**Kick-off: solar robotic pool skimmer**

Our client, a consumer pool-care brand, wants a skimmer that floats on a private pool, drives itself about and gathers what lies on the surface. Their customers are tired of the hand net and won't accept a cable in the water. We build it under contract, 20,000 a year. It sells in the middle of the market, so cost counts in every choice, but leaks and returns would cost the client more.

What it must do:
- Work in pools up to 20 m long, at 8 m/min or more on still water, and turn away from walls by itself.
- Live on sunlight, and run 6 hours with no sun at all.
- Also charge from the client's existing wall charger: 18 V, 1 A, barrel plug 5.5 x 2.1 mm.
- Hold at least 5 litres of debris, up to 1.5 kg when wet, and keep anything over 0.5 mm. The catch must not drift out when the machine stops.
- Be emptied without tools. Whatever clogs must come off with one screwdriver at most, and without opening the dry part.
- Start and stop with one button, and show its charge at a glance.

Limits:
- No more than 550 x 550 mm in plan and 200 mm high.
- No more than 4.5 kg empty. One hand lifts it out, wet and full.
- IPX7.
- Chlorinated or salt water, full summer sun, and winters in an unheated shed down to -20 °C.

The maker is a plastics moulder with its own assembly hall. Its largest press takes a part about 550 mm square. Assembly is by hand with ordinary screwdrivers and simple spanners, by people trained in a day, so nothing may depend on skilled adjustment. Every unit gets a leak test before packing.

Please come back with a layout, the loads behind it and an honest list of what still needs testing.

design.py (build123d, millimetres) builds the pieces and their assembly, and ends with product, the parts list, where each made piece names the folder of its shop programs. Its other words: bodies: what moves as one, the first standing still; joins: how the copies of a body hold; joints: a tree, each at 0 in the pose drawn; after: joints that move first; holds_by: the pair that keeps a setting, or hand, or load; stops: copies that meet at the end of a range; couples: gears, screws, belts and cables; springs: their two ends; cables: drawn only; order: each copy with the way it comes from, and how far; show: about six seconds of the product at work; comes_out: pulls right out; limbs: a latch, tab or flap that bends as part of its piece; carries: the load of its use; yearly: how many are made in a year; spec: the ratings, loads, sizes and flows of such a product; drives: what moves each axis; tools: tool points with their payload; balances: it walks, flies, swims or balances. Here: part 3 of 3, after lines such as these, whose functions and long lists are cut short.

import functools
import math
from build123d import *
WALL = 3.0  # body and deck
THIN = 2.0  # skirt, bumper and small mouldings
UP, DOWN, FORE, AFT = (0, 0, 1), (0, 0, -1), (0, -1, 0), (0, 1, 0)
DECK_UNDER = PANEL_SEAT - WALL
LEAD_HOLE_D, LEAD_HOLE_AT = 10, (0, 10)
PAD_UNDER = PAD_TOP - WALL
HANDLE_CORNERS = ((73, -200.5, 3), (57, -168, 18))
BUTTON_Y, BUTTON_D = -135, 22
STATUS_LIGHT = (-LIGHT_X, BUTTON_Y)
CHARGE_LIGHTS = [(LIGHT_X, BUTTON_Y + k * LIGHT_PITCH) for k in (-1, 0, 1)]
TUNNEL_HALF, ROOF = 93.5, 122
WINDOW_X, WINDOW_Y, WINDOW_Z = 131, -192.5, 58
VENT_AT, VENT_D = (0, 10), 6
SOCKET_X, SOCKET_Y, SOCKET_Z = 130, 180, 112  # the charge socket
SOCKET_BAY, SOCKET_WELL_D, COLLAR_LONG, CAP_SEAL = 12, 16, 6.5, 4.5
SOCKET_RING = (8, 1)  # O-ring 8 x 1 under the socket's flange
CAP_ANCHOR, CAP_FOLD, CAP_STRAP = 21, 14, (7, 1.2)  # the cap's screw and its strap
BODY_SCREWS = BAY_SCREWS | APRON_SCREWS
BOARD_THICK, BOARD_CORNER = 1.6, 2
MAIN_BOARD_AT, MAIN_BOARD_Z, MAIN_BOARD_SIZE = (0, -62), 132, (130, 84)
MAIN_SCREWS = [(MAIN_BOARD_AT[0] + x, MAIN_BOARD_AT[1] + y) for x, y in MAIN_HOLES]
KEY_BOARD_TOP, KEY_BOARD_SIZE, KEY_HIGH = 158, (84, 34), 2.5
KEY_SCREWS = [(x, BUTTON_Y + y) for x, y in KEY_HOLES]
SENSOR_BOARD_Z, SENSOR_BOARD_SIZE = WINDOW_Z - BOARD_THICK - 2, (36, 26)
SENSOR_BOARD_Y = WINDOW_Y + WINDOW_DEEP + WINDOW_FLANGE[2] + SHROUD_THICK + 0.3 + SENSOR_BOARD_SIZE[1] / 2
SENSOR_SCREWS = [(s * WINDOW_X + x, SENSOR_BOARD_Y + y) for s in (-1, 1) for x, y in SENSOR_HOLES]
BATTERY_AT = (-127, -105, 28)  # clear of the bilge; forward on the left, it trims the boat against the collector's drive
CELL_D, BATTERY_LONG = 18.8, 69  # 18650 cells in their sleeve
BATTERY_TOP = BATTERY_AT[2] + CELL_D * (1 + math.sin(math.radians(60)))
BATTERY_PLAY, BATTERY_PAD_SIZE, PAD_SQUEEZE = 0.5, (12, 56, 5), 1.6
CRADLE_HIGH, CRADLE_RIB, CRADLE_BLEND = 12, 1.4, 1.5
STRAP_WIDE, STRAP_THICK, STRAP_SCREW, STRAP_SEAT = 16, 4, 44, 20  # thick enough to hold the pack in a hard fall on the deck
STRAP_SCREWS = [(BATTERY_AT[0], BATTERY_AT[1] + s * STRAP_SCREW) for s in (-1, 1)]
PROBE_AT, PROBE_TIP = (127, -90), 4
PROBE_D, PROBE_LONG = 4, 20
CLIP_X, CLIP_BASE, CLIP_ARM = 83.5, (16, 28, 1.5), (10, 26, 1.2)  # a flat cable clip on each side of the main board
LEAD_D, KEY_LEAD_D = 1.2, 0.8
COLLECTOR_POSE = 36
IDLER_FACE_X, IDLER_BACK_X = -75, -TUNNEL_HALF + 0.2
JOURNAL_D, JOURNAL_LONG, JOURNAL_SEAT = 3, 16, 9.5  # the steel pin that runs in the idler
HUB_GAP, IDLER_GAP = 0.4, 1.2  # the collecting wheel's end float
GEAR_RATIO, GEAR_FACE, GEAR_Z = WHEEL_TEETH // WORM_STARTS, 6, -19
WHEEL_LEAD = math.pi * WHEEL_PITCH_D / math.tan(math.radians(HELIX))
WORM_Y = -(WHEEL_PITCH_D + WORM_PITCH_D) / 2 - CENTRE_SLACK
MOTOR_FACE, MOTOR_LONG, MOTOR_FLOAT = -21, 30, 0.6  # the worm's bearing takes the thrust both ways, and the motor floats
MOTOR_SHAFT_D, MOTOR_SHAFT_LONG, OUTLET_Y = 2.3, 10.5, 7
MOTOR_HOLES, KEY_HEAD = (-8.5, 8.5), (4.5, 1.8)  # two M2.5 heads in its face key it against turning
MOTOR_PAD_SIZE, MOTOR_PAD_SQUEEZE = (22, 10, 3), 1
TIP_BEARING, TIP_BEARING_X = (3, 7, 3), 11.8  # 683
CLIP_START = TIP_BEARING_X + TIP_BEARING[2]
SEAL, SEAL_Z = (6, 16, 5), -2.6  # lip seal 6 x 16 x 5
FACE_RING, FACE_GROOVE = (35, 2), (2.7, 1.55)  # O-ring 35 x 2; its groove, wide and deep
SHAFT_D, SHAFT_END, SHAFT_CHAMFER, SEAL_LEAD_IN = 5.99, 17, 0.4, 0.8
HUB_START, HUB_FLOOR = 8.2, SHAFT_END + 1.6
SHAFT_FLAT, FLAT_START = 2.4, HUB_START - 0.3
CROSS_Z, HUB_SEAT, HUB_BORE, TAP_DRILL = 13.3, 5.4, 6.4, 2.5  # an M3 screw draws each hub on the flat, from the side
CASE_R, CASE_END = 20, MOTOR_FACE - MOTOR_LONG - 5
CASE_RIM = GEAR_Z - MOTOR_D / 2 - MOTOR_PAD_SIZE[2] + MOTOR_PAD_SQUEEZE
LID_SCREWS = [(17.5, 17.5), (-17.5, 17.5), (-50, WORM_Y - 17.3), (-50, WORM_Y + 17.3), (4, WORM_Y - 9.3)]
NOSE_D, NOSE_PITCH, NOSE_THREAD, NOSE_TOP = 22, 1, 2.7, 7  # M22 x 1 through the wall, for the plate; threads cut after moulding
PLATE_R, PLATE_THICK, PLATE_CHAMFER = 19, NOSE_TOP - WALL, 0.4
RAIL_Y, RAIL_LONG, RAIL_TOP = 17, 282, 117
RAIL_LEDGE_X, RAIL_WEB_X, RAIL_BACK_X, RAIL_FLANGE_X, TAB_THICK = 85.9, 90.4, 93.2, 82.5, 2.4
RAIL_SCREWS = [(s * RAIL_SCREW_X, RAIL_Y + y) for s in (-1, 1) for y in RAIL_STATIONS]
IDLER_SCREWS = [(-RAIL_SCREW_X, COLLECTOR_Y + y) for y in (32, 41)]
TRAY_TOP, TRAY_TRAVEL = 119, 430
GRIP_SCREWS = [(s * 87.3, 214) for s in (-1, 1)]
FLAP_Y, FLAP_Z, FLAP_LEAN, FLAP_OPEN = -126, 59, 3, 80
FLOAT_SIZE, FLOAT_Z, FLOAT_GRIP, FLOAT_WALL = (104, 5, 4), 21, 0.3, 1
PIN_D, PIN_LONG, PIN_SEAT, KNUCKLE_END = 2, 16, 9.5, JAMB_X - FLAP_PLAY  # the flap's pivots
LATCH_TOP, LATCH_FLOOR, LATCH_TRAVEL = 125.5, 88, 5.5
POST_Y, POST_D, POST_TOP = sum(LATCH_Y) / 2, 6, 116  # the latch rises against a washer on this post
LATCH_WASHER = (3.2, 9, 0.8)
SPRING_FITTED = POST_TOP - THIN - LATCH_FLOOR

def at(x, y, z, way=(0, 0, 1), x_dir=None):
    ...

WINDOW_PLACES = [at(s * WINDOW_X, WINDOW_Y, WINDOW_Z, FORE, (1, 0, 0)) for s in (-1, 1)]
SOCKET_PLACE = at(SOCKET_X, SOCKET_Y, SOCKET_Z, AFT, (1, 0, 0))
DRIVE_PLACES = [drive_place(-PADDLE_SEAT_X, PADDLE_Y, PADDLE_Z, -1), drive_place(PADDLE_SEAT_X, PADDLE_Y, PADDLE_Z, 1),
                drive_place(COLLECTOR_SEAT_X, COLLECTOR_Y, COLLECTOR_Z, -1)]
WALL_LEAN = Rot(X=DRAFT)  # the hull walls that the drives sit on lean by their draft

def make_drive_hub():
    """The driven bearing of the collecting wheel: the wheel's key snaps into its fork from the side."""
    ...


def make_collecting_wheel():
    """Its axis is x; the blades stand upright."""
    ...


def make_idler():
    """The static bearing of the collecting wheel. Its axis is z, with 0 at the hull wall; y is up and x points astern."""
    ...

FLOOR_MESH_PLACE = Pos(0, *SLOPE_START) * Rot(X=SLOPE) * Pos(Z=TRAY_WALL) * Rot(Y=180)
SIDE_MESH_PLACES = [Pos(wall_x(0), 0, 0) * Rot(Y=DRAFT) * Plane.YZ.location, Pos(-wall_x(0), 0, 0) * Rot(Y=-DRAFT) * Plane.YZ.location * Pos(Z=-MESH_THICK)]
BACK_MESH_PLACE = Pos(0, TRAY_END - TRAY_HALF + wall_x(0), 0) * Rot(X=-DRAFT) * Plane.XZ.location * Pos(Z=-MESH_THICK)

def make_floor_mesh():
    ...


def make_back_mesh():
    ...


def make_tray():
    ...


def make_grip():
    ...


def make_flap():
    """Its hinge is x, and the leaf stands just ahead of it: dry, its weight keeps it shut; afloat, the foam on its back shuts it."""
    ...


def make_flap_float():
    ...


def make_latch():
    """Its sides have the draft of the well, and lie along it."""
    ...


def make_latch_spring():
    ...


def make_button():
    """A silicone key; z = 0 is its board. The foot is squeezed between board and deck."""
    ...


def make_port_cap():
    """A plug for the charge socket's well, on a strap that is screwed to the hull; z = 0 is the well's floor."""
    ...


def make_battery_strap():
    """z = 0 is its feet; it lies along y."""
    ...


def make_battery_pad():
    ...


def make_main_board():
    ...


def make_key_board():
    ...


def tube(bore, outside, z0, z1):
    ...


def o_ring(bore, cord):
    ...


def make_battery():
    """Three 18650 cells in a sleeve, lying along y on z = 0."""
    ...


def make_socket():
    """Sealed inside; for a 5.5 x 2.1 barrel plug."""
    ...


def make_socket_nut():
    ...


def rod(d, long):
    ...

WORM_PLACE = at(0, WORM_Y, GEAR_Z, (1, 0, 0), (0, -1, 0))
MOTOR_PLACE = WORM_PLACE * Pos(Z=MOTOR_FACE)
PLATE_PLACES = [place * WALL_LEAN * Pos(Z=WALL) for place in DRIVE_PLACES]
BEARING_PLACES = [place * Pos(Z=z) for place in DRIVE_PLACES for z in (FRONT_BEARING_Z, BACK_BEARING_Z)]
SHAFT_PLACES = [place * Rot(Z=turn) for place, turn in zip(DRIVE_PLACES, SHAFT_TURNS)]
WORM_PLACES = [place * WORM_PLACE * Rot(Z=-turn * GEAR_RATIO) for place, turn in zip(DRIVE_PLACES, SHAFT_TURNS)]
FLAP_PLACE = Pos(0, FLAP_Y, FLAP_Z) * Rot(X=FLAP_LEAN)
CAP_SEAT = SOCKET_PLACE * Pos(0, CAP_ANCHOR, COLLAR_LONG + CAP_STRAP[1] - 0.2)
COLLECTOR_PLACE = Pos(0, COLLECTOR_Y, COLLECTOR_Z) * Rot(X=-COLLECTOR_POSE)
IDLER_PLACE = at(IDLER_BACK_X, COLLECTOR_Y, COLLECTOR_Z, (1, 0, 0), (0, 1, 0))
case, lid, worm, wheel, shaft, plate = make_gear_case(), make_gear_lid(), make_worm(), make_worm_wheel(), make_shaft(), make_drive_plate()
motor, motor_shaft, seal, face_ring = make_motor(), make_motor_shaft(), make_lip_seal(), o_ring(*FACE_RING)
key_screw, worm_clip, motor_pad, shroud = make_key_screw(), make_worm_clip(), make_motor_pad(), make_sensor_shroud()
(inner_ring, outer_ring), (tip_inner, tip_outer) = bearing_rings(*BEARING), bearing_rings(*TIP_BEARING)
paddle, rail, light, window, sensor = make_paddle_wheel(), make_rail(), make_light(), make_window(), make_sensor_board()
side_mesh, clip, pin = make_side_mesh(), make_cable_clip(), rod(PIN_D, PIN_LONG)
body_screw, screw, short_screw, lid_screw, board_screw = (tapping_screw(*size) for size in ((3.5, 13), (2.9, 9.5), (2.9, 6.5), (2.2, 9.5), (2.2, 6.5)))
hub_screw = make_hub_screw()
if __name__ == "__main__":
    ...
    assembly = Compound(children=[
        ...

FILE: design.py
        *[place * at(x, y, CASE_RIM - THIN, DOWN) * lid_screw for place in DRIVE_PLACES for x, y in LID_SCREWS],  # Lid screw
        *[place * MOTOR_PLACE * motor for place in DRIVE_PLACES],  # Motor
        *[place * MOTOR_PLACE * motor_shaft for place in DRIVE_PLACES],  # Motor rotor
        *[place * MOTOR_PLACE * Pos(X=x) * key_screw for place in DRIVE_PLACES for x in MOTOR_HOLES],  # Key screw
        *[place * Pos(MOTOR_FACE - MOTOR_PAD_SIZE[0] / 2 - 1, WORM_Y, CASE_RIM) * motor_pad for place in DRIVE_PLACES],  # Motor pad
        *[place * worm for place in WORM_PLACES],  # Worm
        *[place * Pos(Z=CLIP_START) * worm_clip for place in WORM_PLACES],  # Worm clip
        *[place * WORM_PLACE * Pos(Z=TIP_BEARING_X) * tip_inner for place in DRIVE_PLACES],  # Worm bearing inner
        *[place * WORM_PLACE * Pos(Z=TIP_BEARING_X) * tip_outer for place in DRIVE_PLACES],  # Worm bearing outer
        *[place * wheel for place in SHAFT_PLACES],  # Worm wheel
        *[place * shaft for place in SHAFT_PLACES],  # Shaft
        *[place * inner_ring for place in BEARING_PLACES],  # Bearing inner
        *[place * outer_ring for place in BEARING_PLACES],  # Bearing outer
        *[place * Pos(Z=SEAL_Z) * seal for place in DRIVE_PLACES],  # Lip seal
        *[place * WALL_LEAN * Pos(Z=-FACE_GROOVE[1] / 2) * face_ring for place in DRIVE_PLACES],  # Case O-ring
        *[place * plate for place in PLATE_PLACES],  # Drive plate
        *[place * paddle for place in SHAFT_PLACES[:2]],  # Paddle wheel
        SHAFT_PLACES[2] * make_drive_hub(),  # Drive hub-1
        *[place * at(0, HUB_SEAT, CROSS_Z, AFT) * hub_screw for place in SHAFT_PLACES],  # Hub screw
        COLLECTOR_PLACE * make_collecting_wheel(),  # Collecting wheel-1
        COLLECTOR_PLACE * at(IDLER_FACE_X + IDLER_GAP + JOURNAL_SEAT, 0, 0, (-1, 0, 0)) * rod(JOURNAL_D, JOURNAL_LONG),  # Wheel pin-1
        IDLER_PLACE * make_idler(),  # Idler-1
        *[Pos(0, RAIL_Y, 0) * Rot(Z=turn) * rail for turn in (180, 0)],  # Rail
        *[at(x, y, ROOF - TAB_THICK, DOWN) * screw for x, y in RAIL_SCREWS + IDLER_SCREWS],  # Screw
        *[Pos(x, y, STRAP_SEAT + STRAP_THICK) * screw for x, y in STRAP_SCREWS],  # Screw
        Location() * make_tray(),  # Tray-1
        FLOOR_MESH_PLACE * make_floor_mesh(),  # Floor mesh-1
        *[place * side_mesh for place in SIDE_MESH_PLACES],  # Side mesh
        BACK_MESH_PLACE * make_back_mesh(),  # Back mesh-1
        Location() * make_grip(),  # Tray grip-1
        *[Pos(x, y, TRAY_TOP) * screw for x, y in GRIP_SCREWS],  # Screw
        FLAP_PLACE * make_flap(),  # Flap-1
        FLAP_PLACE * at(0, 0, FLOAT_Z, AFT, (1, 0, 0)) * make_flap_float(),  # Flap float-1
        *[at(s * (KNUCKLE_END - PIN_SEAT), FLAP_Y, FLAP_Z, (s, 0, 0)) * pin for s in (-1, 1)],  # Flap pin
        Location() * make_latch(),  # Latch-1
        Pos(0, POST_Y, LATCH_FLOOR) * make_latch_spring(),  # Latch spring-1
        Pos(0, POST_Y, POST_TOP) * tube(*LATCH_WASHER[:2], 0, LATCH_WASHER[2]),  # Latch washer-1
        Pos(0, POST_Y, POST_TOP + LATCH_WASHER[2]) * screw,  # Screw-13
        Pos(0, BUTTON_Y, KEY_BOARD_TOP) * make_button(),  # Button-1
        Pos(*STATUS_LIGHT, PAD_UNDER) * light,  # Status light-1
        *[Pos(x, y, PAD_UNDER) * light for x, y in CHARGE_LIGHTS],  # Charge light
        Pos(0, BUTTON_Y, KEY_BOARD_TOP - BOARD_THICK) * make_key_board(),  # Key board-1
        *[at(x, y, KEY_BOARD_TOP - BOARD_THICK, DOWN) * board_screw for x, y in KEY_SCREWS],  # Board screw
        *[place * window for place in WINDOW_PLACES],  # Bow window
        *[place * shroud for place in WINDOW_PLACES],  # Sensor shroud
        *[Pos(s * WINDOW_X, SENSOR_BOARD_Y, SENSOR_BOARD_Z) * sensor for s in (-1, 1)],  # Sensor board
        *[Pos(x, y, SENSOR_BOARD_Z + BOARD_THICK) * lid_screw for x, y in SENSOR_SCREWS],  # Sensor screw
        Pos(*MAIN_BOARD_AT, MAIN_BOARD_Z) * make_main_board(),  # Main board-1
        *[Pos(x, y, MAIN_BOARD_Z + BOARD_THICK) * short_screw for x, y in MAIN_SCREWS],  # Main board screw
        *[Pos(s * CLIP_X, MAIN_BOARD_AT[1], ROOF + WALL) * clip for s in (-1, 1)],  # Cable clip
        Pos(*BATTERY_AT) * make_battery(),  # Battery pack-1
        Pos(*BATTERY_AT[:2], BATTERY_TOP - PAD_SQUEEZE) * make_battery_pad(),  # Battery pad-1
        Pos(*BATTERY_AT[:2], STRAP_SEAT) * make_battery_strap(),  # Battery strap-1
        SOCKET_PLACE * make_socket(),  # Charge socket-1
        SOCKET_PLACE * Pos(Z=-0.375 * SOCKET_RING[1]) * o_ring(*SOCKET_RING),  # Socket O-ring-1
        SOCKET_PLACE * Pos(Z=-WALL - 4.08) * make_socket_nut(),  # Socket nut-1
        SOCKET_PLACE * make_port_cap(),  # Port cap-1
        CAP_SEAT * tube(3.2, 7, 0, 0.5),  # Washer-1
        CAP_SEAT * Pos(Z=0.5) * short_screw,  # Cap screw-1
        Pos(*PROBE_AT, PROBE_TIP) * rod(PROBE_D, PROBE_LONG),  # Temperature probe-1
        Pos(*VENT_AT, ROOF + WALL) * rod(VENT_D + 12, 0.3),  # Pressure vent-1
    ])


# ---------------------------------------------------------------- wiring
# Sockets on the main board: place of pin 1, step to the next pin, number of pins
EDGE_X, EDGE_Y = MAIN_BOARD_SIZE[0] / 2 - 7, MAIN_BOARD_SIZE[1] / 2 - 6
SOCKETS = {"battery": ((-EDGE_X, 2), (0, 2.5), 3), "left motor": ((-EDGE_X, 16), (0, 2), 5), "left sensor": ((-EDGE_X, -22), (0, 2), 4),
           "charger": ((EDGE_X, 25.5), (0, 2.5), 2), "right motor": ((EDGE_X, 11), (0, 2), 5), "probe": ((EDGE_X, 3), (0, 2), 2),
           "collector motor": ((EDGE_X, -11), (0, 2), 5), "right sensor": ((EDGE_X, -25), (0, 2), 4),
           "solar": ((-1.25, EDGE_Y), (2.5, 0), 2), "keys": ((-46, -EDGE_Y), (2, 0), 7)}
KEY_SOCKET, SENSOR_SOCKET = (-33, 12.5), (8, 9)
LEAD_PITCH = LEAD_D + 0.1


def xyz(v):
    return [round(c, 3) + 0.0 for c in Vector(v)]


def spot(place, *point):
    return xyz((place * Pos(*point)).position)


def to_socket(name, k):
    """The last two points of a lead: above its pin on the main board, and on it."""
    (x, y), (dx, dy), _ = SOCKETS[name]
    x, y = MAIN_BOARD_AT[0] + x + k * dx, MAIN_BOARD_AT[1] + y + k * dy
    return [(x, y, MAIN_BOARD_Z + 10), (x, y, MAIN_BOARD_Z + BOARD_THICK)]


def cable(d, colour, marks):
    """A lead through points. One that comes as (point, way) is passed in that direction."""
    given = [mark if isinstance(mark, tuple) and len(mark) == 2 else (mark, None) for mark in marks]
    points = [Vector(point) for point, _ in given]
    steps = [(b - a).normalized() for a, b in zip(points, points[1:])]
    smooth = [steps[0], steps[0], *((a + b).normalized() for a, b in zip(steps[1:-2], steps[2:-1])), steps[-1], steps[-1]]
    ways = [way or usual for (_, way), usual in zip(given, smooth)]
    return {"d": d, "finish": f"{colour} plastic", "through": [["frame", xyz(p), xyz(way)] for p, way in zip(points, ways)]}


def beside(points, step):
    return [Vector(p) + Vector(step) for p in points]


def through_clip(name, k):
    """From the hull, under the clip on that side, and in an arch down to the socket. The leads lie in the order of their pins."""
    side = math.copysign(1, SOCKETS[name][0][0])
    row = sorted((y + i * dy, other, i) for other, ((x, y), (_, dy), count) in SOCKETS.items() if x == side * EDGE_X for i in range(count))
    rank = next(n for n, (_, other, i) in enumerate(row) if (other, i) == (name, k))
    y, z = MAIN_BOARD_AT[1] - 1 + (rank - (len(row) - 1) / 2) * LEAD_PITCH, ROOF + WALL + CLIP_BASE[2] + LEAD_D / 2
    above, pin = to_socket(name, k)
    inward = (-side, 0, 0)
    arch = [(side * (EDGE_X + 12.5), (4 * y + pin[1]) / 5, z + 6), (side * (EDGE_X + 12.5), (y + 4 * pin[1]) / 5, z + 18),
            ((side * (EDGE_X + 6.5), pin[1], z + 23), inward)]
    return [*(((side * (CLIP_X + x), y, z), inward) for x in (13, -5.5)), *arch, above, pin]


def service_loop(x, loop):
    return [((x, y, z), way) for y, z, way in loop]


# The ways up the hulls; each further core lies a step beside the first
MOTOR_WAYS = {"left motor": ([(-134, 78, 106), (-115, 48, 124), (-112, -34, 127)], (-1.3, 0, -0.6)),
              "right motor": ([(137, -77, 107), (124, -64, 127), (110, -57, 129)], (0.9, 1.3, 0)),
              "collector motor": ([(114, -95, 104), (109, -76, 121)], (-1.1, 1.1, 0))}

BATTERY_WAY = [(-114, -55, 54), (-114, -58, 84), (-112, -63, 116)]
CHARGER_WAY = [(116, 120, 122), (110, 40, 127), (110, -38, 127)]
PROBE_WAY = [(119, -78, 100), (113, -66, 120)]
SENSOR_WAYS = {"left sensor": [(-123, -160, 78), (-124, -135, 104), (-122, -104, 128), (-114, -80, 130)],
               "right sensor": [(143, -160, 78), (145, -135, 104), (134, -104, 132), (116, -84, 132)]}
# The deck's leads lie in long loops (y, z, way), so that the deck can stand beside the body while they are plugged
SOLAR_LOOP = [(18, 148, AFT), (105, 148, AFT), (114, 139, DOWN), (105, 130, FORE), (25, 130, FORE), (-18, 150, FORE)]
KEY_LOOP = [(-75, 152, AFT), (45, 152, AFT), (55, 142, DOWN), (45, 132, FORE), (-25, 148, FORE), (-92, 148, FORE)]
CORES = ("red", "black", "white")

CABLES = []
for k, colour in enumerate(("red", "black", "blue", "white", "yellow")):
    for (name, (way, step)), place in zip(MOTOR_WAYS.items(), DRIVE_PLACES):
        outlet = [spot(place, x, WORM_Y + OUTLET_Y, GEAR_Z + (k - 2) * LEAD_PITCH) for x in (MOTOR_FACE - MOTOR_LONG, CASE_END - 7)]
        CABLES.append(cable(LEAD_D, colour, outlet + beside(way, Vector(step) * (k - 2)) + through_clip(name, k)))
for k, colour in enumerate(CORES[:2]):
    jack = [(SOCKET_X + 1.5 - 3 * k, SOCKET_Y - y, SOCKET_Z) for y in (13, 25)]
    CABLES.append(cable(LEAD_D, colour, jack + beside(CHARGER_WAY, (-2 * k, 0, 0)) + through_clip("charger", k)))
    x = to_socket("solar", k)[0][0]
    outlet = [(x, LEAD_HOLE_AT[1], DECK_UNDER - z) for z in (3, 5)]
    CABLES.append(cable(LEAD_D, colour, outlet + service_loop(x, SOLAR_LOOP) + to_socket("solar", k)))
    sheath = [(PROBE_AT[0], PROBE_AT[1] - 0.8, z) for z in (PROBE_TIP + PROBE_LONG, 50)]
    CABLES.append(cable(LEAD_D, "grey", beside(sheath + PROBE_WAY, (0, 1.6 * k, 0)) + through_clip("probe", k)))
for k, colour in enumerate(CORES):
    sleeve = [(BATTERY_AT[0] + 11 + 2 * k, BATTERY_AT[1] + BATTERY_LONG / 2 + y, BATTERY_AT[2] + CRADLE_HIGH + 2) for y in (0, 6)]
    CABLES.append(cable(LEAD_D, colour, sleeve + beside(BATTERY_WAY, (k, 1.6 * k, 0)) + through_clip("battery", k)))
for k, colour in enumerate(("red", "yellow", "white", "black")):
    for s, name in ((-1, "left sensor"), (1, "right sensor")):
        pin = [(s * WINDOW_X + SENSOR_SOCKET[0] - 3 + 2 * k, SENSOR_BOARD_Y + SENSOR_SOCKET[1], SENSOR_BOARD_Z + z) for z in (BOARD_THICK, 8)]
        CABLES.append(cable(LEAD_D, colour, pin + beside(SENSOR_WAYS[name], (2 * k - 3, 0.5 * k, 1.4 * k)) + through_clip(name, k)))
for k in range(SOCKETS["keys"][2]):
    pin = [(KEY_SOCKET[0] - 3 + k, BUTTON_Y + KEY_SOCKET[1] + y, KEY_BOARD_TOP + 1.2) for y in (0, 9)]
    x = to_socket("keys", k)[0][0]
    CABLES.append(cable(KEY_LEAD_D, "white", pin + service_loop(x, KEY_LOOP) + to_socket("keys", k)))


# ---------------------------------------------------------------- the product
def copies(name, first, last=None):
    return [f"{name}-{n}" for n in range(first, (last or first) + 1)]


def put(names, way=None, travel=None, **more):
    return {"put": [names] if isinstance(names, str) else names, **({"from": xyz(way), "travel": travel} if travel else {}), **more}


def drive_steps(n):
    """One worm drive, built on the bench."""
    frame = Plane(DRIVE_PLACES[n - 1])
    out, tip = frame.z_dir, frame.x_dir
    bearing = lambda k: [f"Bearing inner-{k}", f"Bearing outer-{k}"]
    return [{"group": f"motor {n}", "steps": [put([f"Motor-{n}", f"Motor rotor-{n}"]), put(copies("Key screw", 2 * n - 1, 2 * n), tip, 15),
                                              put(f"Worm-{n}", tip, 12), put([f"Worm bearing inner-{n}", f"Worm bearing outer-{n}"], tip, 6),
                                              put(f"Worm clip-{n}", -Plane(WORM_PLACES[n - 1]).x_dir, 16)]},
            {"group": f"shaft {n}", "steps": [put(f"Shaft-{n}"), put(f"Worm wheel-{n}", -out, 20)]},
            {"group": f"lid {n}", "steps": [put(f"Gear lid-{n}"), put(f"Motor pad-{n}", out, 15)]},
            {"group": f"drive {n}", "steps": [put(f"Gear case-{n}"), put(bearing(2 * n - 1), -out, 32), put(f"@motor {n}", -out, 30),
                                              put(f"@shaft {n}", -out, 52, lead=round(WHEEL_LEAD, 1), at=xyz(frame.origin)), put(bearing(2 * n), -out, 8),
                                              put(f"@lid {n}", -out, 12), put(copies("Lid screw", 5 * n - 4, 5 * n), -out, 12),
                                              put(f"Lip seal-{n}", out, 22), put(f"Case O-ring-{n}", out, 20)]}]


def wheel_steps(n, wheel):
    """A paddle wheel goes on from below, along its slot; the collector's hub goes on endwise."""
    frame = Plane(SHAFT_PLACES[n - 1])
    first = frame.y_dir * 35 if wheel.startswith("Paddle") else frame.z_dir * 12
    return [put(wheel, path=[xyz(first), [0, 0, -150]]), put(f"Hub screw-{n}", frame.y_dir, 140)]


BLUE, NAVY = "#56809c plastic", "#141a26 plastic"
WHEELS = {"left paddle": "Paddle wheel-1", "right paddle": "Paddle wheel-2", "collector": "Drive hub-1"}
MESHES = ["Floor mesh-1", *copies("Side mesh", 1, 2), "Back mesh-1"]
MOTOR = "brushless DC motor 2430, 12 V 2 W, 6000 rpm free, 4.5 mNm rated, ball bearings, with driver, 0.8 A limit, stall cut-off and speed pulses"
MOTOR_RATED, MOTOR_PEAK, MOTOR_RPM = 0.0045, 0.015, 4200  # N m rated and at the driver's limit; speed at rated torque on 10.8 V
WORM_EFFICIENCY = 0.67  # at a friction of 0.11: worm and wheel get 1 g of PAO grease with PTFE before the lid goes on
FORK_WAY = Vector(AFT).rotate(Axis.X, -COLLECTOR_POSE)


def thread(male, d, pitch, start, end):
    return {"male": male, "d": d, "pitch": pitch, "from": list(start), "to": list(end)}


def made(folder, material, finish):
    return {"folder": folder, "material": material, "finish": finish}


product = {
    "name": "Solar robotic pool skimmer",
    "yearly": 20000,
    "pieces": {
        "Body": made("body", "ASA", BLUE),
        "Deck": made("deck", "ASA", BLUE),
        "Bumper": made("bumper", "ASA", "#1b1b1e plastic"),
        "Body gasket": made("gasket", "silicone", "grey rubber"),  # 30 Shore A
        "Gear case": {**made("gear_case", "PBT-GF30", "black plastic"), "threads": [thread(True, NOSE_D, NOSE_PITCH, *(spot(WALL_LEAN, 0, 0, z) for z in (NOSE_TOP, NOSE_THREAD)))]},
        "Gear lid": made("gear_lid", "PBT-GF30", "black plastic"),
        "Worm": made("worm", "brass C360", "brass"),
        "Worm wheel": made("worm_wheel", "acetal (POM)", "white plastic"),
        "Motor pad": made("motor_pad", "foam", "black foam"),
        "Shaft": {**made("shaft", "stainless steel 316", "stainless steel"), "threads": [thread(False, 3, 0.5, (0, SHAFT_FLAT, CROSS_Z), (0, -SHAFT_D / 2, CROSS_Z))]},
        "Drive plate": {**made("drive_plate", "ASA", "black plastic"), "threads": [thread(False, NOSE_D, NOSE_PITCH, (0, 0, 0), (0, 0, PLATE_THICK))]},
        "Paddle wheel": made("paddle_wheel", "PP", NAVY),
        "Drive hub": made("drive_hub", "PP", "black plastic"),
        "Collecting wheel": made("collecting_wheel", "PP", NAVY),
        "Idler": made("idler", "PP", "black plastic"),
        "Rail": made("rail", "ASA", "black plastic"),
        "Tray": made("tray", "PP", "#0c1016 plastic"),
        "Tray grip": made("grip", "ASA", "black plastic"),
        "Floor mesh": made("floor_mesh", "fabric", "#30343a fabric"),  # woven polyester of 150 micron, drawn as a plain sheet
        "Side mesh": made("side_mesh", "fabric", "#30343a fabric"),  # likewise, of 300 micron
        "Back mesh": made("back_mesh", "fabric", "#30343a fabric"),  # likewise, of 300 micron
        "Flap": made("flap", "PP", "#0c1016 plastic"),
        "Flap float": made("flap_float", "foam", "black foam"),  # closed-cell polyethylene
        "Latch": made("latch", "PP", "black plastic"),
        "Latch spring": made("latch_spring", "stainless steel 316", "stainless steel"),
        "Button": made("button", "silicone", "#26282b rubber"),
        "Status light": made("light", "PC", "#3c5fb4 plastic"),
        "Charge light": made("light", "PC", "#35a884 plastic"),
        "Bow window": made("window", "PC", "#24222c plastic"),  # dyed to pass infrared only
        "Sensor shroud": made("sensor_shroud", "ASA", "black plastic"),
        "Port cap": made("port_cap", "silicone", "black rubber"),
        "Battery strap": made("battery_strap", "ASA", "black plastic"),
        "Battery pad": made("battery_pad", "foam", "black foam"),
        "Main board": made("main_board", "FR4", "green plastic"),
        "Key board": made("key_board", "FR4", "green plastic"),
        "Sensor board": made("sensor_board", "FR4", "green plastic"),
        "Solar laminate": {"bought": "ETFE solar laminate 15 V 14 W, 28 cells, cut to outline, on 0.8 mm acrylic foam adhesive",
                           "finish": "#2a2a2b plastic", "grams": 500},
        "Motor": {"bought": MOTOR, "finish": "zinc steel", "grams": 43, "threads": [thread(False, 2.5, 0.45, (x, 0, 0), (x, 0, -5)) for x in MOTOR_HOLES]},
        "Motor rotor": {"bought": MOTOR, "finish": "steel", "grams": 1},
        "Bearing inner": {"bought": "BEARING 686", "finish": "stainless steel"},
        "Bearing outer": {"bought": "BEARING 686", "finish": "stainless steel"},
        "Worm bearing inner": {"bought": "BEARING 683", "finish": "stainless steel"},
        "Worm bearing outer": {"bought": "BEARING 683", "finish": "stainless steel"},
        "Lip seal": {"bought": "double-lip shaft seal 6 x 16 x 5 FKM", "material": "rubber FKM", "finish": "brown rubber", "grams": 1.5},
        "Case O-ring": {"bought": "ORING 35x2", "material": "rubber EPDM"},
        "Socket O-ring": {"bought": "ORING 8x1", "material": "rubber EPDM"},
        "Worm clip": {"bought": "DIN6799 1.9"},
        "Key screw": {"bought": "cross-recessed cheese-head screw ISO 7048, M2.5 x 4", "material": "stainless steel 316", "finish": "stainless steel",
                      "grams": 0.4, "threads": [thread(True, 2.5, 0.45, (0, 0, 0), (0, 0, -4))]},
        "Battery pack": {"bought": "lithium-ion pack 3 x 18650, 10.8 V 2.55 Ah, with protection board and thermistor",
                         "finish": "#2b62b0 plastic", "grams": 150},
        "Charge socket": {"bought": "sealed DC jack 5.5 x 2.1, IP67 with no plug in, M8 x 1", "finish": "nickel", "grams": 4,
                          "threads": [thread(True, 8, 1, (0, 0, -1), (0, 0, -8))]},
        "Socket nut": {"bought": "ISO4035 M8x1"},
        "Temperature probe": {"bought": "NTC thermistor probe 10 k, sheath 4 x 20", "finish": "stainless steel", "grams": 2},
        "Flap pin": {"bought": "half-length knurled pin 2 x 16", "material": "stainless steel 316", "finish": "stainless steel", "grams": 0.4},
        "Wheel pin": {"bought": "half-length knurled pin 3 x 16", "material": "stainless steel 316", "finish": "stainless steel", "grams": 0.9},
        "Latch washer": {"bought": "large washer ISO 7093, 3.2 x 9 x 0.8", "material": "stainless steel 316", "finish": "stainless steel", "grams": 0.35},
        "Cable clip": {"bought": "adhesive flat cable clip 28 x 16, nylon", "material": "PA6", "finish": "white plastic", "grams": 1.2},
        "Pressure vent": {"bought": "adhesive ePTFE vent membrane 18 mm", "finish": "white plastic", "grams": 0.1},
        **{name: {"bought": size, "material": "stainless steel 316", "finish": "stainless steel"} for name, size in {
            "Body screw": "TAPPING 3.5x13", "Screw": "TAPPING 2.9x9.5", "Main board screw": "TAPPING 2.9x6.5", "Cap screw": "TAPPING 2.9x6.5",
            "Lid screw": "TAPPING 2.2x9.5", "Sensor screw": "TAPPING 2.2x9.5", "Board screw": "TAPPING 2.2x6.5", "Hub screw": "ISO7045 M3x8",
            "Washer": "ISO7089 M3"}.items()},
    },
    "bodies": {
        "frame": [],
        **{name: [wheel, f"Shaft-{n}", f"Worm wheel-{n}", f"Hub screw-{n}", *copies("Bearing inner", 2 * n - 1, 2 * n)]
           + ["Collecting wheel-1", "Wheel pin-1"] * (name == "collector") for n, (name, wheel) in enumerate(WHEELS.items(), 1)},
        **{f"{name} rotor": [f"Motor rotor-{n}", f"Worm-{n}", f"Worm clip-{n}", f"Worm bearing inner-{n}"] for n, name in enumerate(WHEELS, 1)},
        "tray": ["Tray-1", *MESHES, "Tray grip-1", "Latch washer-1", *copies("Screw", 11, 13)],
        "flap": ["Flap-1", "Flap float-1", *copies("Flap pin", 1, 2)],
        "latch": ["Latch-1", "Latch spring-1"],
    },
    "joins": [
        *[[name, "Body-1", "glue"] for name in (*copies("Bow window", 1, 2), *copies("Cable clip", 1, 2), "Temperature probe-1", "Pressure vent-1")],
        *[[name, "Deck-1", "glue"] for name in ("Solar laminate-1", "Status light-1", *copies("Charge light", 1, 3))],
        *[[f"{a}-{n}", f"{b}-{n}", "press"] for n in (1, 2, 3) for a, b in (("Worm", "Motor rotor"), ("Worm wheel", "Shaft"), ("Lip seal", "Gear case"))],
        *[[f"Hub screw-{n}", f"Shaft-{n}", "glue"] for n in (1, 2, 3)],  # a locking patch on the thread
        *[[f"Motor pad-{n}", f"Gear lid-{n}", "glue"] for n in (1, 2, 3)],
        *[[name, "Tray-1", "overmould"] for name in MESHES],
        *[[name, "Flap-1", "press"] for name in ("Flap float-1", *copies("Flap pin", 1, 2))],
        ["Wheel pin-1", "Collecting wheel-1", "press"], ["Collecting wheel-1", "Drive hub-1", "snap"], ["Battery pad-1", "Battery strap-1", "glue"],
    ],
    "joints": [
        *[{"name": name, "type": "hinge", "on": "frame", "moves": name, "at": spot(place, 0, 0, HUB_START), "axis": [1, 0, 0]}
          for name, place in zip(WHEELS, DRIVE_PLACES)],
        *[{"name": f"{name} rotor", "type": "hinge", "on": "frame", "moves": f"{name} rotor", "at": spot(place, 0, WORM_Y, GEAR_Z),
           "axis": xyz(Plane(place).x_dir)} for name, place in zip(WHEELS, DRIVE_PLACES)],
        {"name": "tray", "type": "slide", "on": "frame", "moves": "tray", "at": [0, 0, RAIL_TOP], "axis": [0, 1, 0], "range": [0, TRAY_TRAVEL],
         "comes_out": True, "after": {"latch": LATCH_TRAVEL}, "holds_by": ["Latch-1", "Deck-1"]},
        {"name": "latch", "type": "slide", "on": "tray", "moves": "latch", "at": [0, POST_Y, TRAY_TOP], "axis": [0, 0, -1], "range": [0, LATCH_TRAVEL]},
        {"name": "flap", "type": "hinge", "on": "tray", "moves": "flap", "at": [0, FLAP_Y, FLAP_Z], "axis": [-1, 0, 0],
         "range": [0, FLAP_OPEN], "holds_by": "load"},
    ],
    # The cap folds back on its strap
    "limbs": [{"name": "port cap", "of": "Port cap-1", "box": [[-12, -12, 0], [12, CAP_FOLD, 20]], "at": spot(SOCKET_PLACE, 0, CAP_FOLD, COLLAR_LONG + CAP_STRAP[1] / 2),
               "axis": [-1, 0, 0], "range": [0, 100]}],
    "stops": [{"joint": "tray", "at": 0, "between": ["Tray-1", "Rail-1"]},
              {"joint": "latch", "at": 0, "between": ["Latch-1", "Latch washer-1"]},
              {"joint": "latch", "at": LATCH_TRAVEL, "between": ["Latch-1", "Tray grip-1"]},
              {"joint": "flap", "at": 0, "between": ["Flap-1", "Tray-1"]}, {"joint": "flap", "at": FLAP_OPEN, "between": ["Flap-1", "Tray-1"]}],
    "couples": [{"follows": f"{name} rotor", "drive": name, "ratio": -GEAR_RATIO * round(Plane(place).z_dir.X),
                 "between": [f"Worm-{n}", f"Worm wheel-{n}"]} for n, (name, place) in enumerate(zip(WHEELS, DRIVE_PLACES), 1)],
    "springs": [{"copy": "Latch spring-1", "from": ["tray", [0, POST_Y, LATCH_FLOOR]],
                 "to": ["latch", [0, POST_Y, LATCH_FLOOR + SPRING_FITTED]]}],
    # By the motors' speed pulses the controller holds the paddles to 170 rpm, for about 9 m/min, and the collector to 100 rpm.
    "drives": [{"joint": name, "by": [f"Motor-{n}", f"Motor rotor-{n}"], "rated": round(MOTOR_RATED * GEAR_RATIO * WORM_EFFICIENCY, 3),
                "peak": round(MOTOR_PEAK * GEAR_RATIO * WORM_EFFICIENCY, 2), "speed": 6 * MOTOR_RPM / GEAR_RATIO, "brake": False}
                for n, name in enumerate(WHEELS, 1)],
    "tools": [{"on": "Tray-1", "at": [0, 40, 60], "payload_kg": 1.5}],  # a tray of wet leaves, out of the water
    "balances": True,  # it swims
    "carries": [{"on": ["Tray-1"], "newtons": 15}],
    # Rails: VIN 13 to 18 V, 1 A, from the laminate (socket "solar") or the wall charger (socket "charger"), each through its own diode, to the charger.
    #        VBAT 10.8 V, 3 A fuse, from the pack (socket "battery": plus, minus, thermistor); 0.4 A running, 2.5 A with all three wheels jammed.
    #        VMOT, VBAT behind a 4 A switch, for the motors.
    #        3.3 V, 0.5 A at its peaks, from a step-down converter, for the controller with its radio, the heading sensor, the bow sensors and the lights.
    # Motors: left paddle, right paddle and collector each have their own driver inside, limited to 0.8 A, and five cores of 0.2 mm2
    #        (VMOT, ground, speed, direction, speed pulses). When the pulses fail, the controller backs that wheel, then stops it and shows red.
    # Inputs: two bow sensors (four cores each: 3.3 V, emitter, signal, ground), the water probe (two leads), the key board (seven cores: key, five lamps, ground).
    # Stop: on the key, the controller switches VMOT off. There are no brakes, and no lead crosses a joint.
    "cables": CABLES,
    "order": [
        *[step for n in (1, 2, 3) for step in drive_steps(n)],
        {"group": "strap", "steps": [put("Battery strap-1"), put("Battery pad-1", DOWN, 30)]},
        {"group": "deck", "steps": [put("Deck-1"), put("Solar laminate-1", UP, 20), put(["Status light-1", *copies("Charge light", 1, 3)], DOWN, 30),
                                    put("Button-1", DOWN, 30), put("Key board-1", DOWN, 30), put(copies("Board screw", 1, 4), DOWN, 30)]},
        {"group": "collecting wheel", "steps": [put("Collecting wheel-1"), put("Wheel pin-1", (-1, 0, 0), 30), put("Idler-1", (-1, 0, 0), 40)]},
        {"group": "flap", "steps": [put("Flap-1"), put("Flap float-1", AFT, 10)]},
        *[{"group": f"sensor {n}", "steps": [put(f"Sensor shroud-{n}"), put(f"Sensor board-{n}", AFT, 20)]} for n in (1, 2)],
        {"group": "tray", "steps": [put("Tray-1"), put("Floor mesh-1", UP, 120),
                                    *[put(f"Side mesh-{n}", path=[[x, 0, 0], [0, 0, 110]]) for n, x in ((1, -12), (2, 12))],
                                    put("Back mesh-1", path=[[0, -12, 0], [0, 0, 110]]), put("Tray grip-1", UP, 30), put(copies("Screw", 11, 12), UP, 20),
                                    put("@flap", UP, 70), put("Flap pin-1", (-1, 0, 0), 20), put("Flap pin-2", (1, 0, 0), 20)]},
        put("Body-1"),
        put(copies("Bow window", 1, 2), path=[[0, 5, 0], [0, 0, 100]]), put("Temperature probe-1", UP, 150),
        put(["Pressure vent-1", *copies("Cable clip", 1, 2)], UP, 30),
        *[put(f"@sensor {n}", path=[[0, 6, 0], [0, 0, 100]]) for n in (1, 2)], put(copies("Sensor screw", 1, 4), UP, 100),
        put("Battery pack-1", UP, 145), put("@strap", UP, 135), put(copies("Screw", 9, 10), UP, 140),
        put("Socket O-ring-1", AFT, 50), put("Charge socket-1", AFT, 50), put("Socket nut-1", path=[[0, -12, 0], [0, 0, 50]]),
        put("Port cap-1", AFT, 50), put("Washer-1", AFT, 50), put("Cap screw-1", AFT, 50),
        put("@drive 1", path=[[20, 0, 0], [0, 0, 85]]), put("@drive 2", path=[[-20, 0, 0], [0, 0, 85]]),
        put("@drive 3", path=[[8, 0, 0], [12, 5, 0], [0, 0, 85]]),
        *[put(f"Drive plate-{n}", path=[xyz(Plane(place).z_dir * 20), [0, 0, -150]]) for n, place in enumerate(PLATE_PLACES, 1)],
        put("Main board-1", UP, 30), put(copies("Main board screw", 1, 4), UP, 30),
        put("Body gasket-1", UP, 20), put("Bumper-1", UP, 80), put("@deck", UP, 50),
        put(copies("Body screw", 1, len(BODY_SCREWS)), DOWN, 160),
        *[step for n, wheel in enumerate(WHEELS.values(), 1) for step in wheel_steps(n, wheel)],
        put("@collecting wheel", path=[xyz(FORK_WAY * 17), [0, 0, -130]]), put(copies("Screw", 7, 8), DOWN, 130),
        put(copies("Rail", 1, 2), DOWN, 125), put(copies("Screw", 1, 6), DOWN, 130),
        put("@tray", AFT, TRAY_TRAVEL), put("Latch spring-1", UP, 75), put("Latch-1", UP, 75), put("Latch washer-1", UP, 60), put("Screw-13", UP, 70),
    ],
    "show": [
        {"move": {"left paddle": 360, "right paddle": 360, "collector": 360, "flap": 70}, "seconds": 1.5, "steady": True},
        {"move": {"left paddle": 720, "right paddle": 0, "collector": 720, "flap": 40}, "seconds": 1.5, "steady": True},
        {"move": {"flap": 0, "latch": LATCH_TRAVEL}, "seconds": 0.5},
        {"move": {"tray": 220}, "seconds": 1.2},
        {"move": {"tray": 0}, "seconds": 1},
        {"move": {"latch": 0}, "seconds": 0.3},
    ],
    "spec": {"size": [455, 489, 173], "grams": 4000, "volts": 10.8, "watts": 4, "run_hours": 6,
             "ip": 67,  # IPX7, with no rating for dust
             "loads": [{"on": "Deck-1", "newtons": 80, "way": list(FORE), "at": [0, HANDLE_CORNERS[0][1], 158]}]},  # lifted wet and full by the hand slot
}
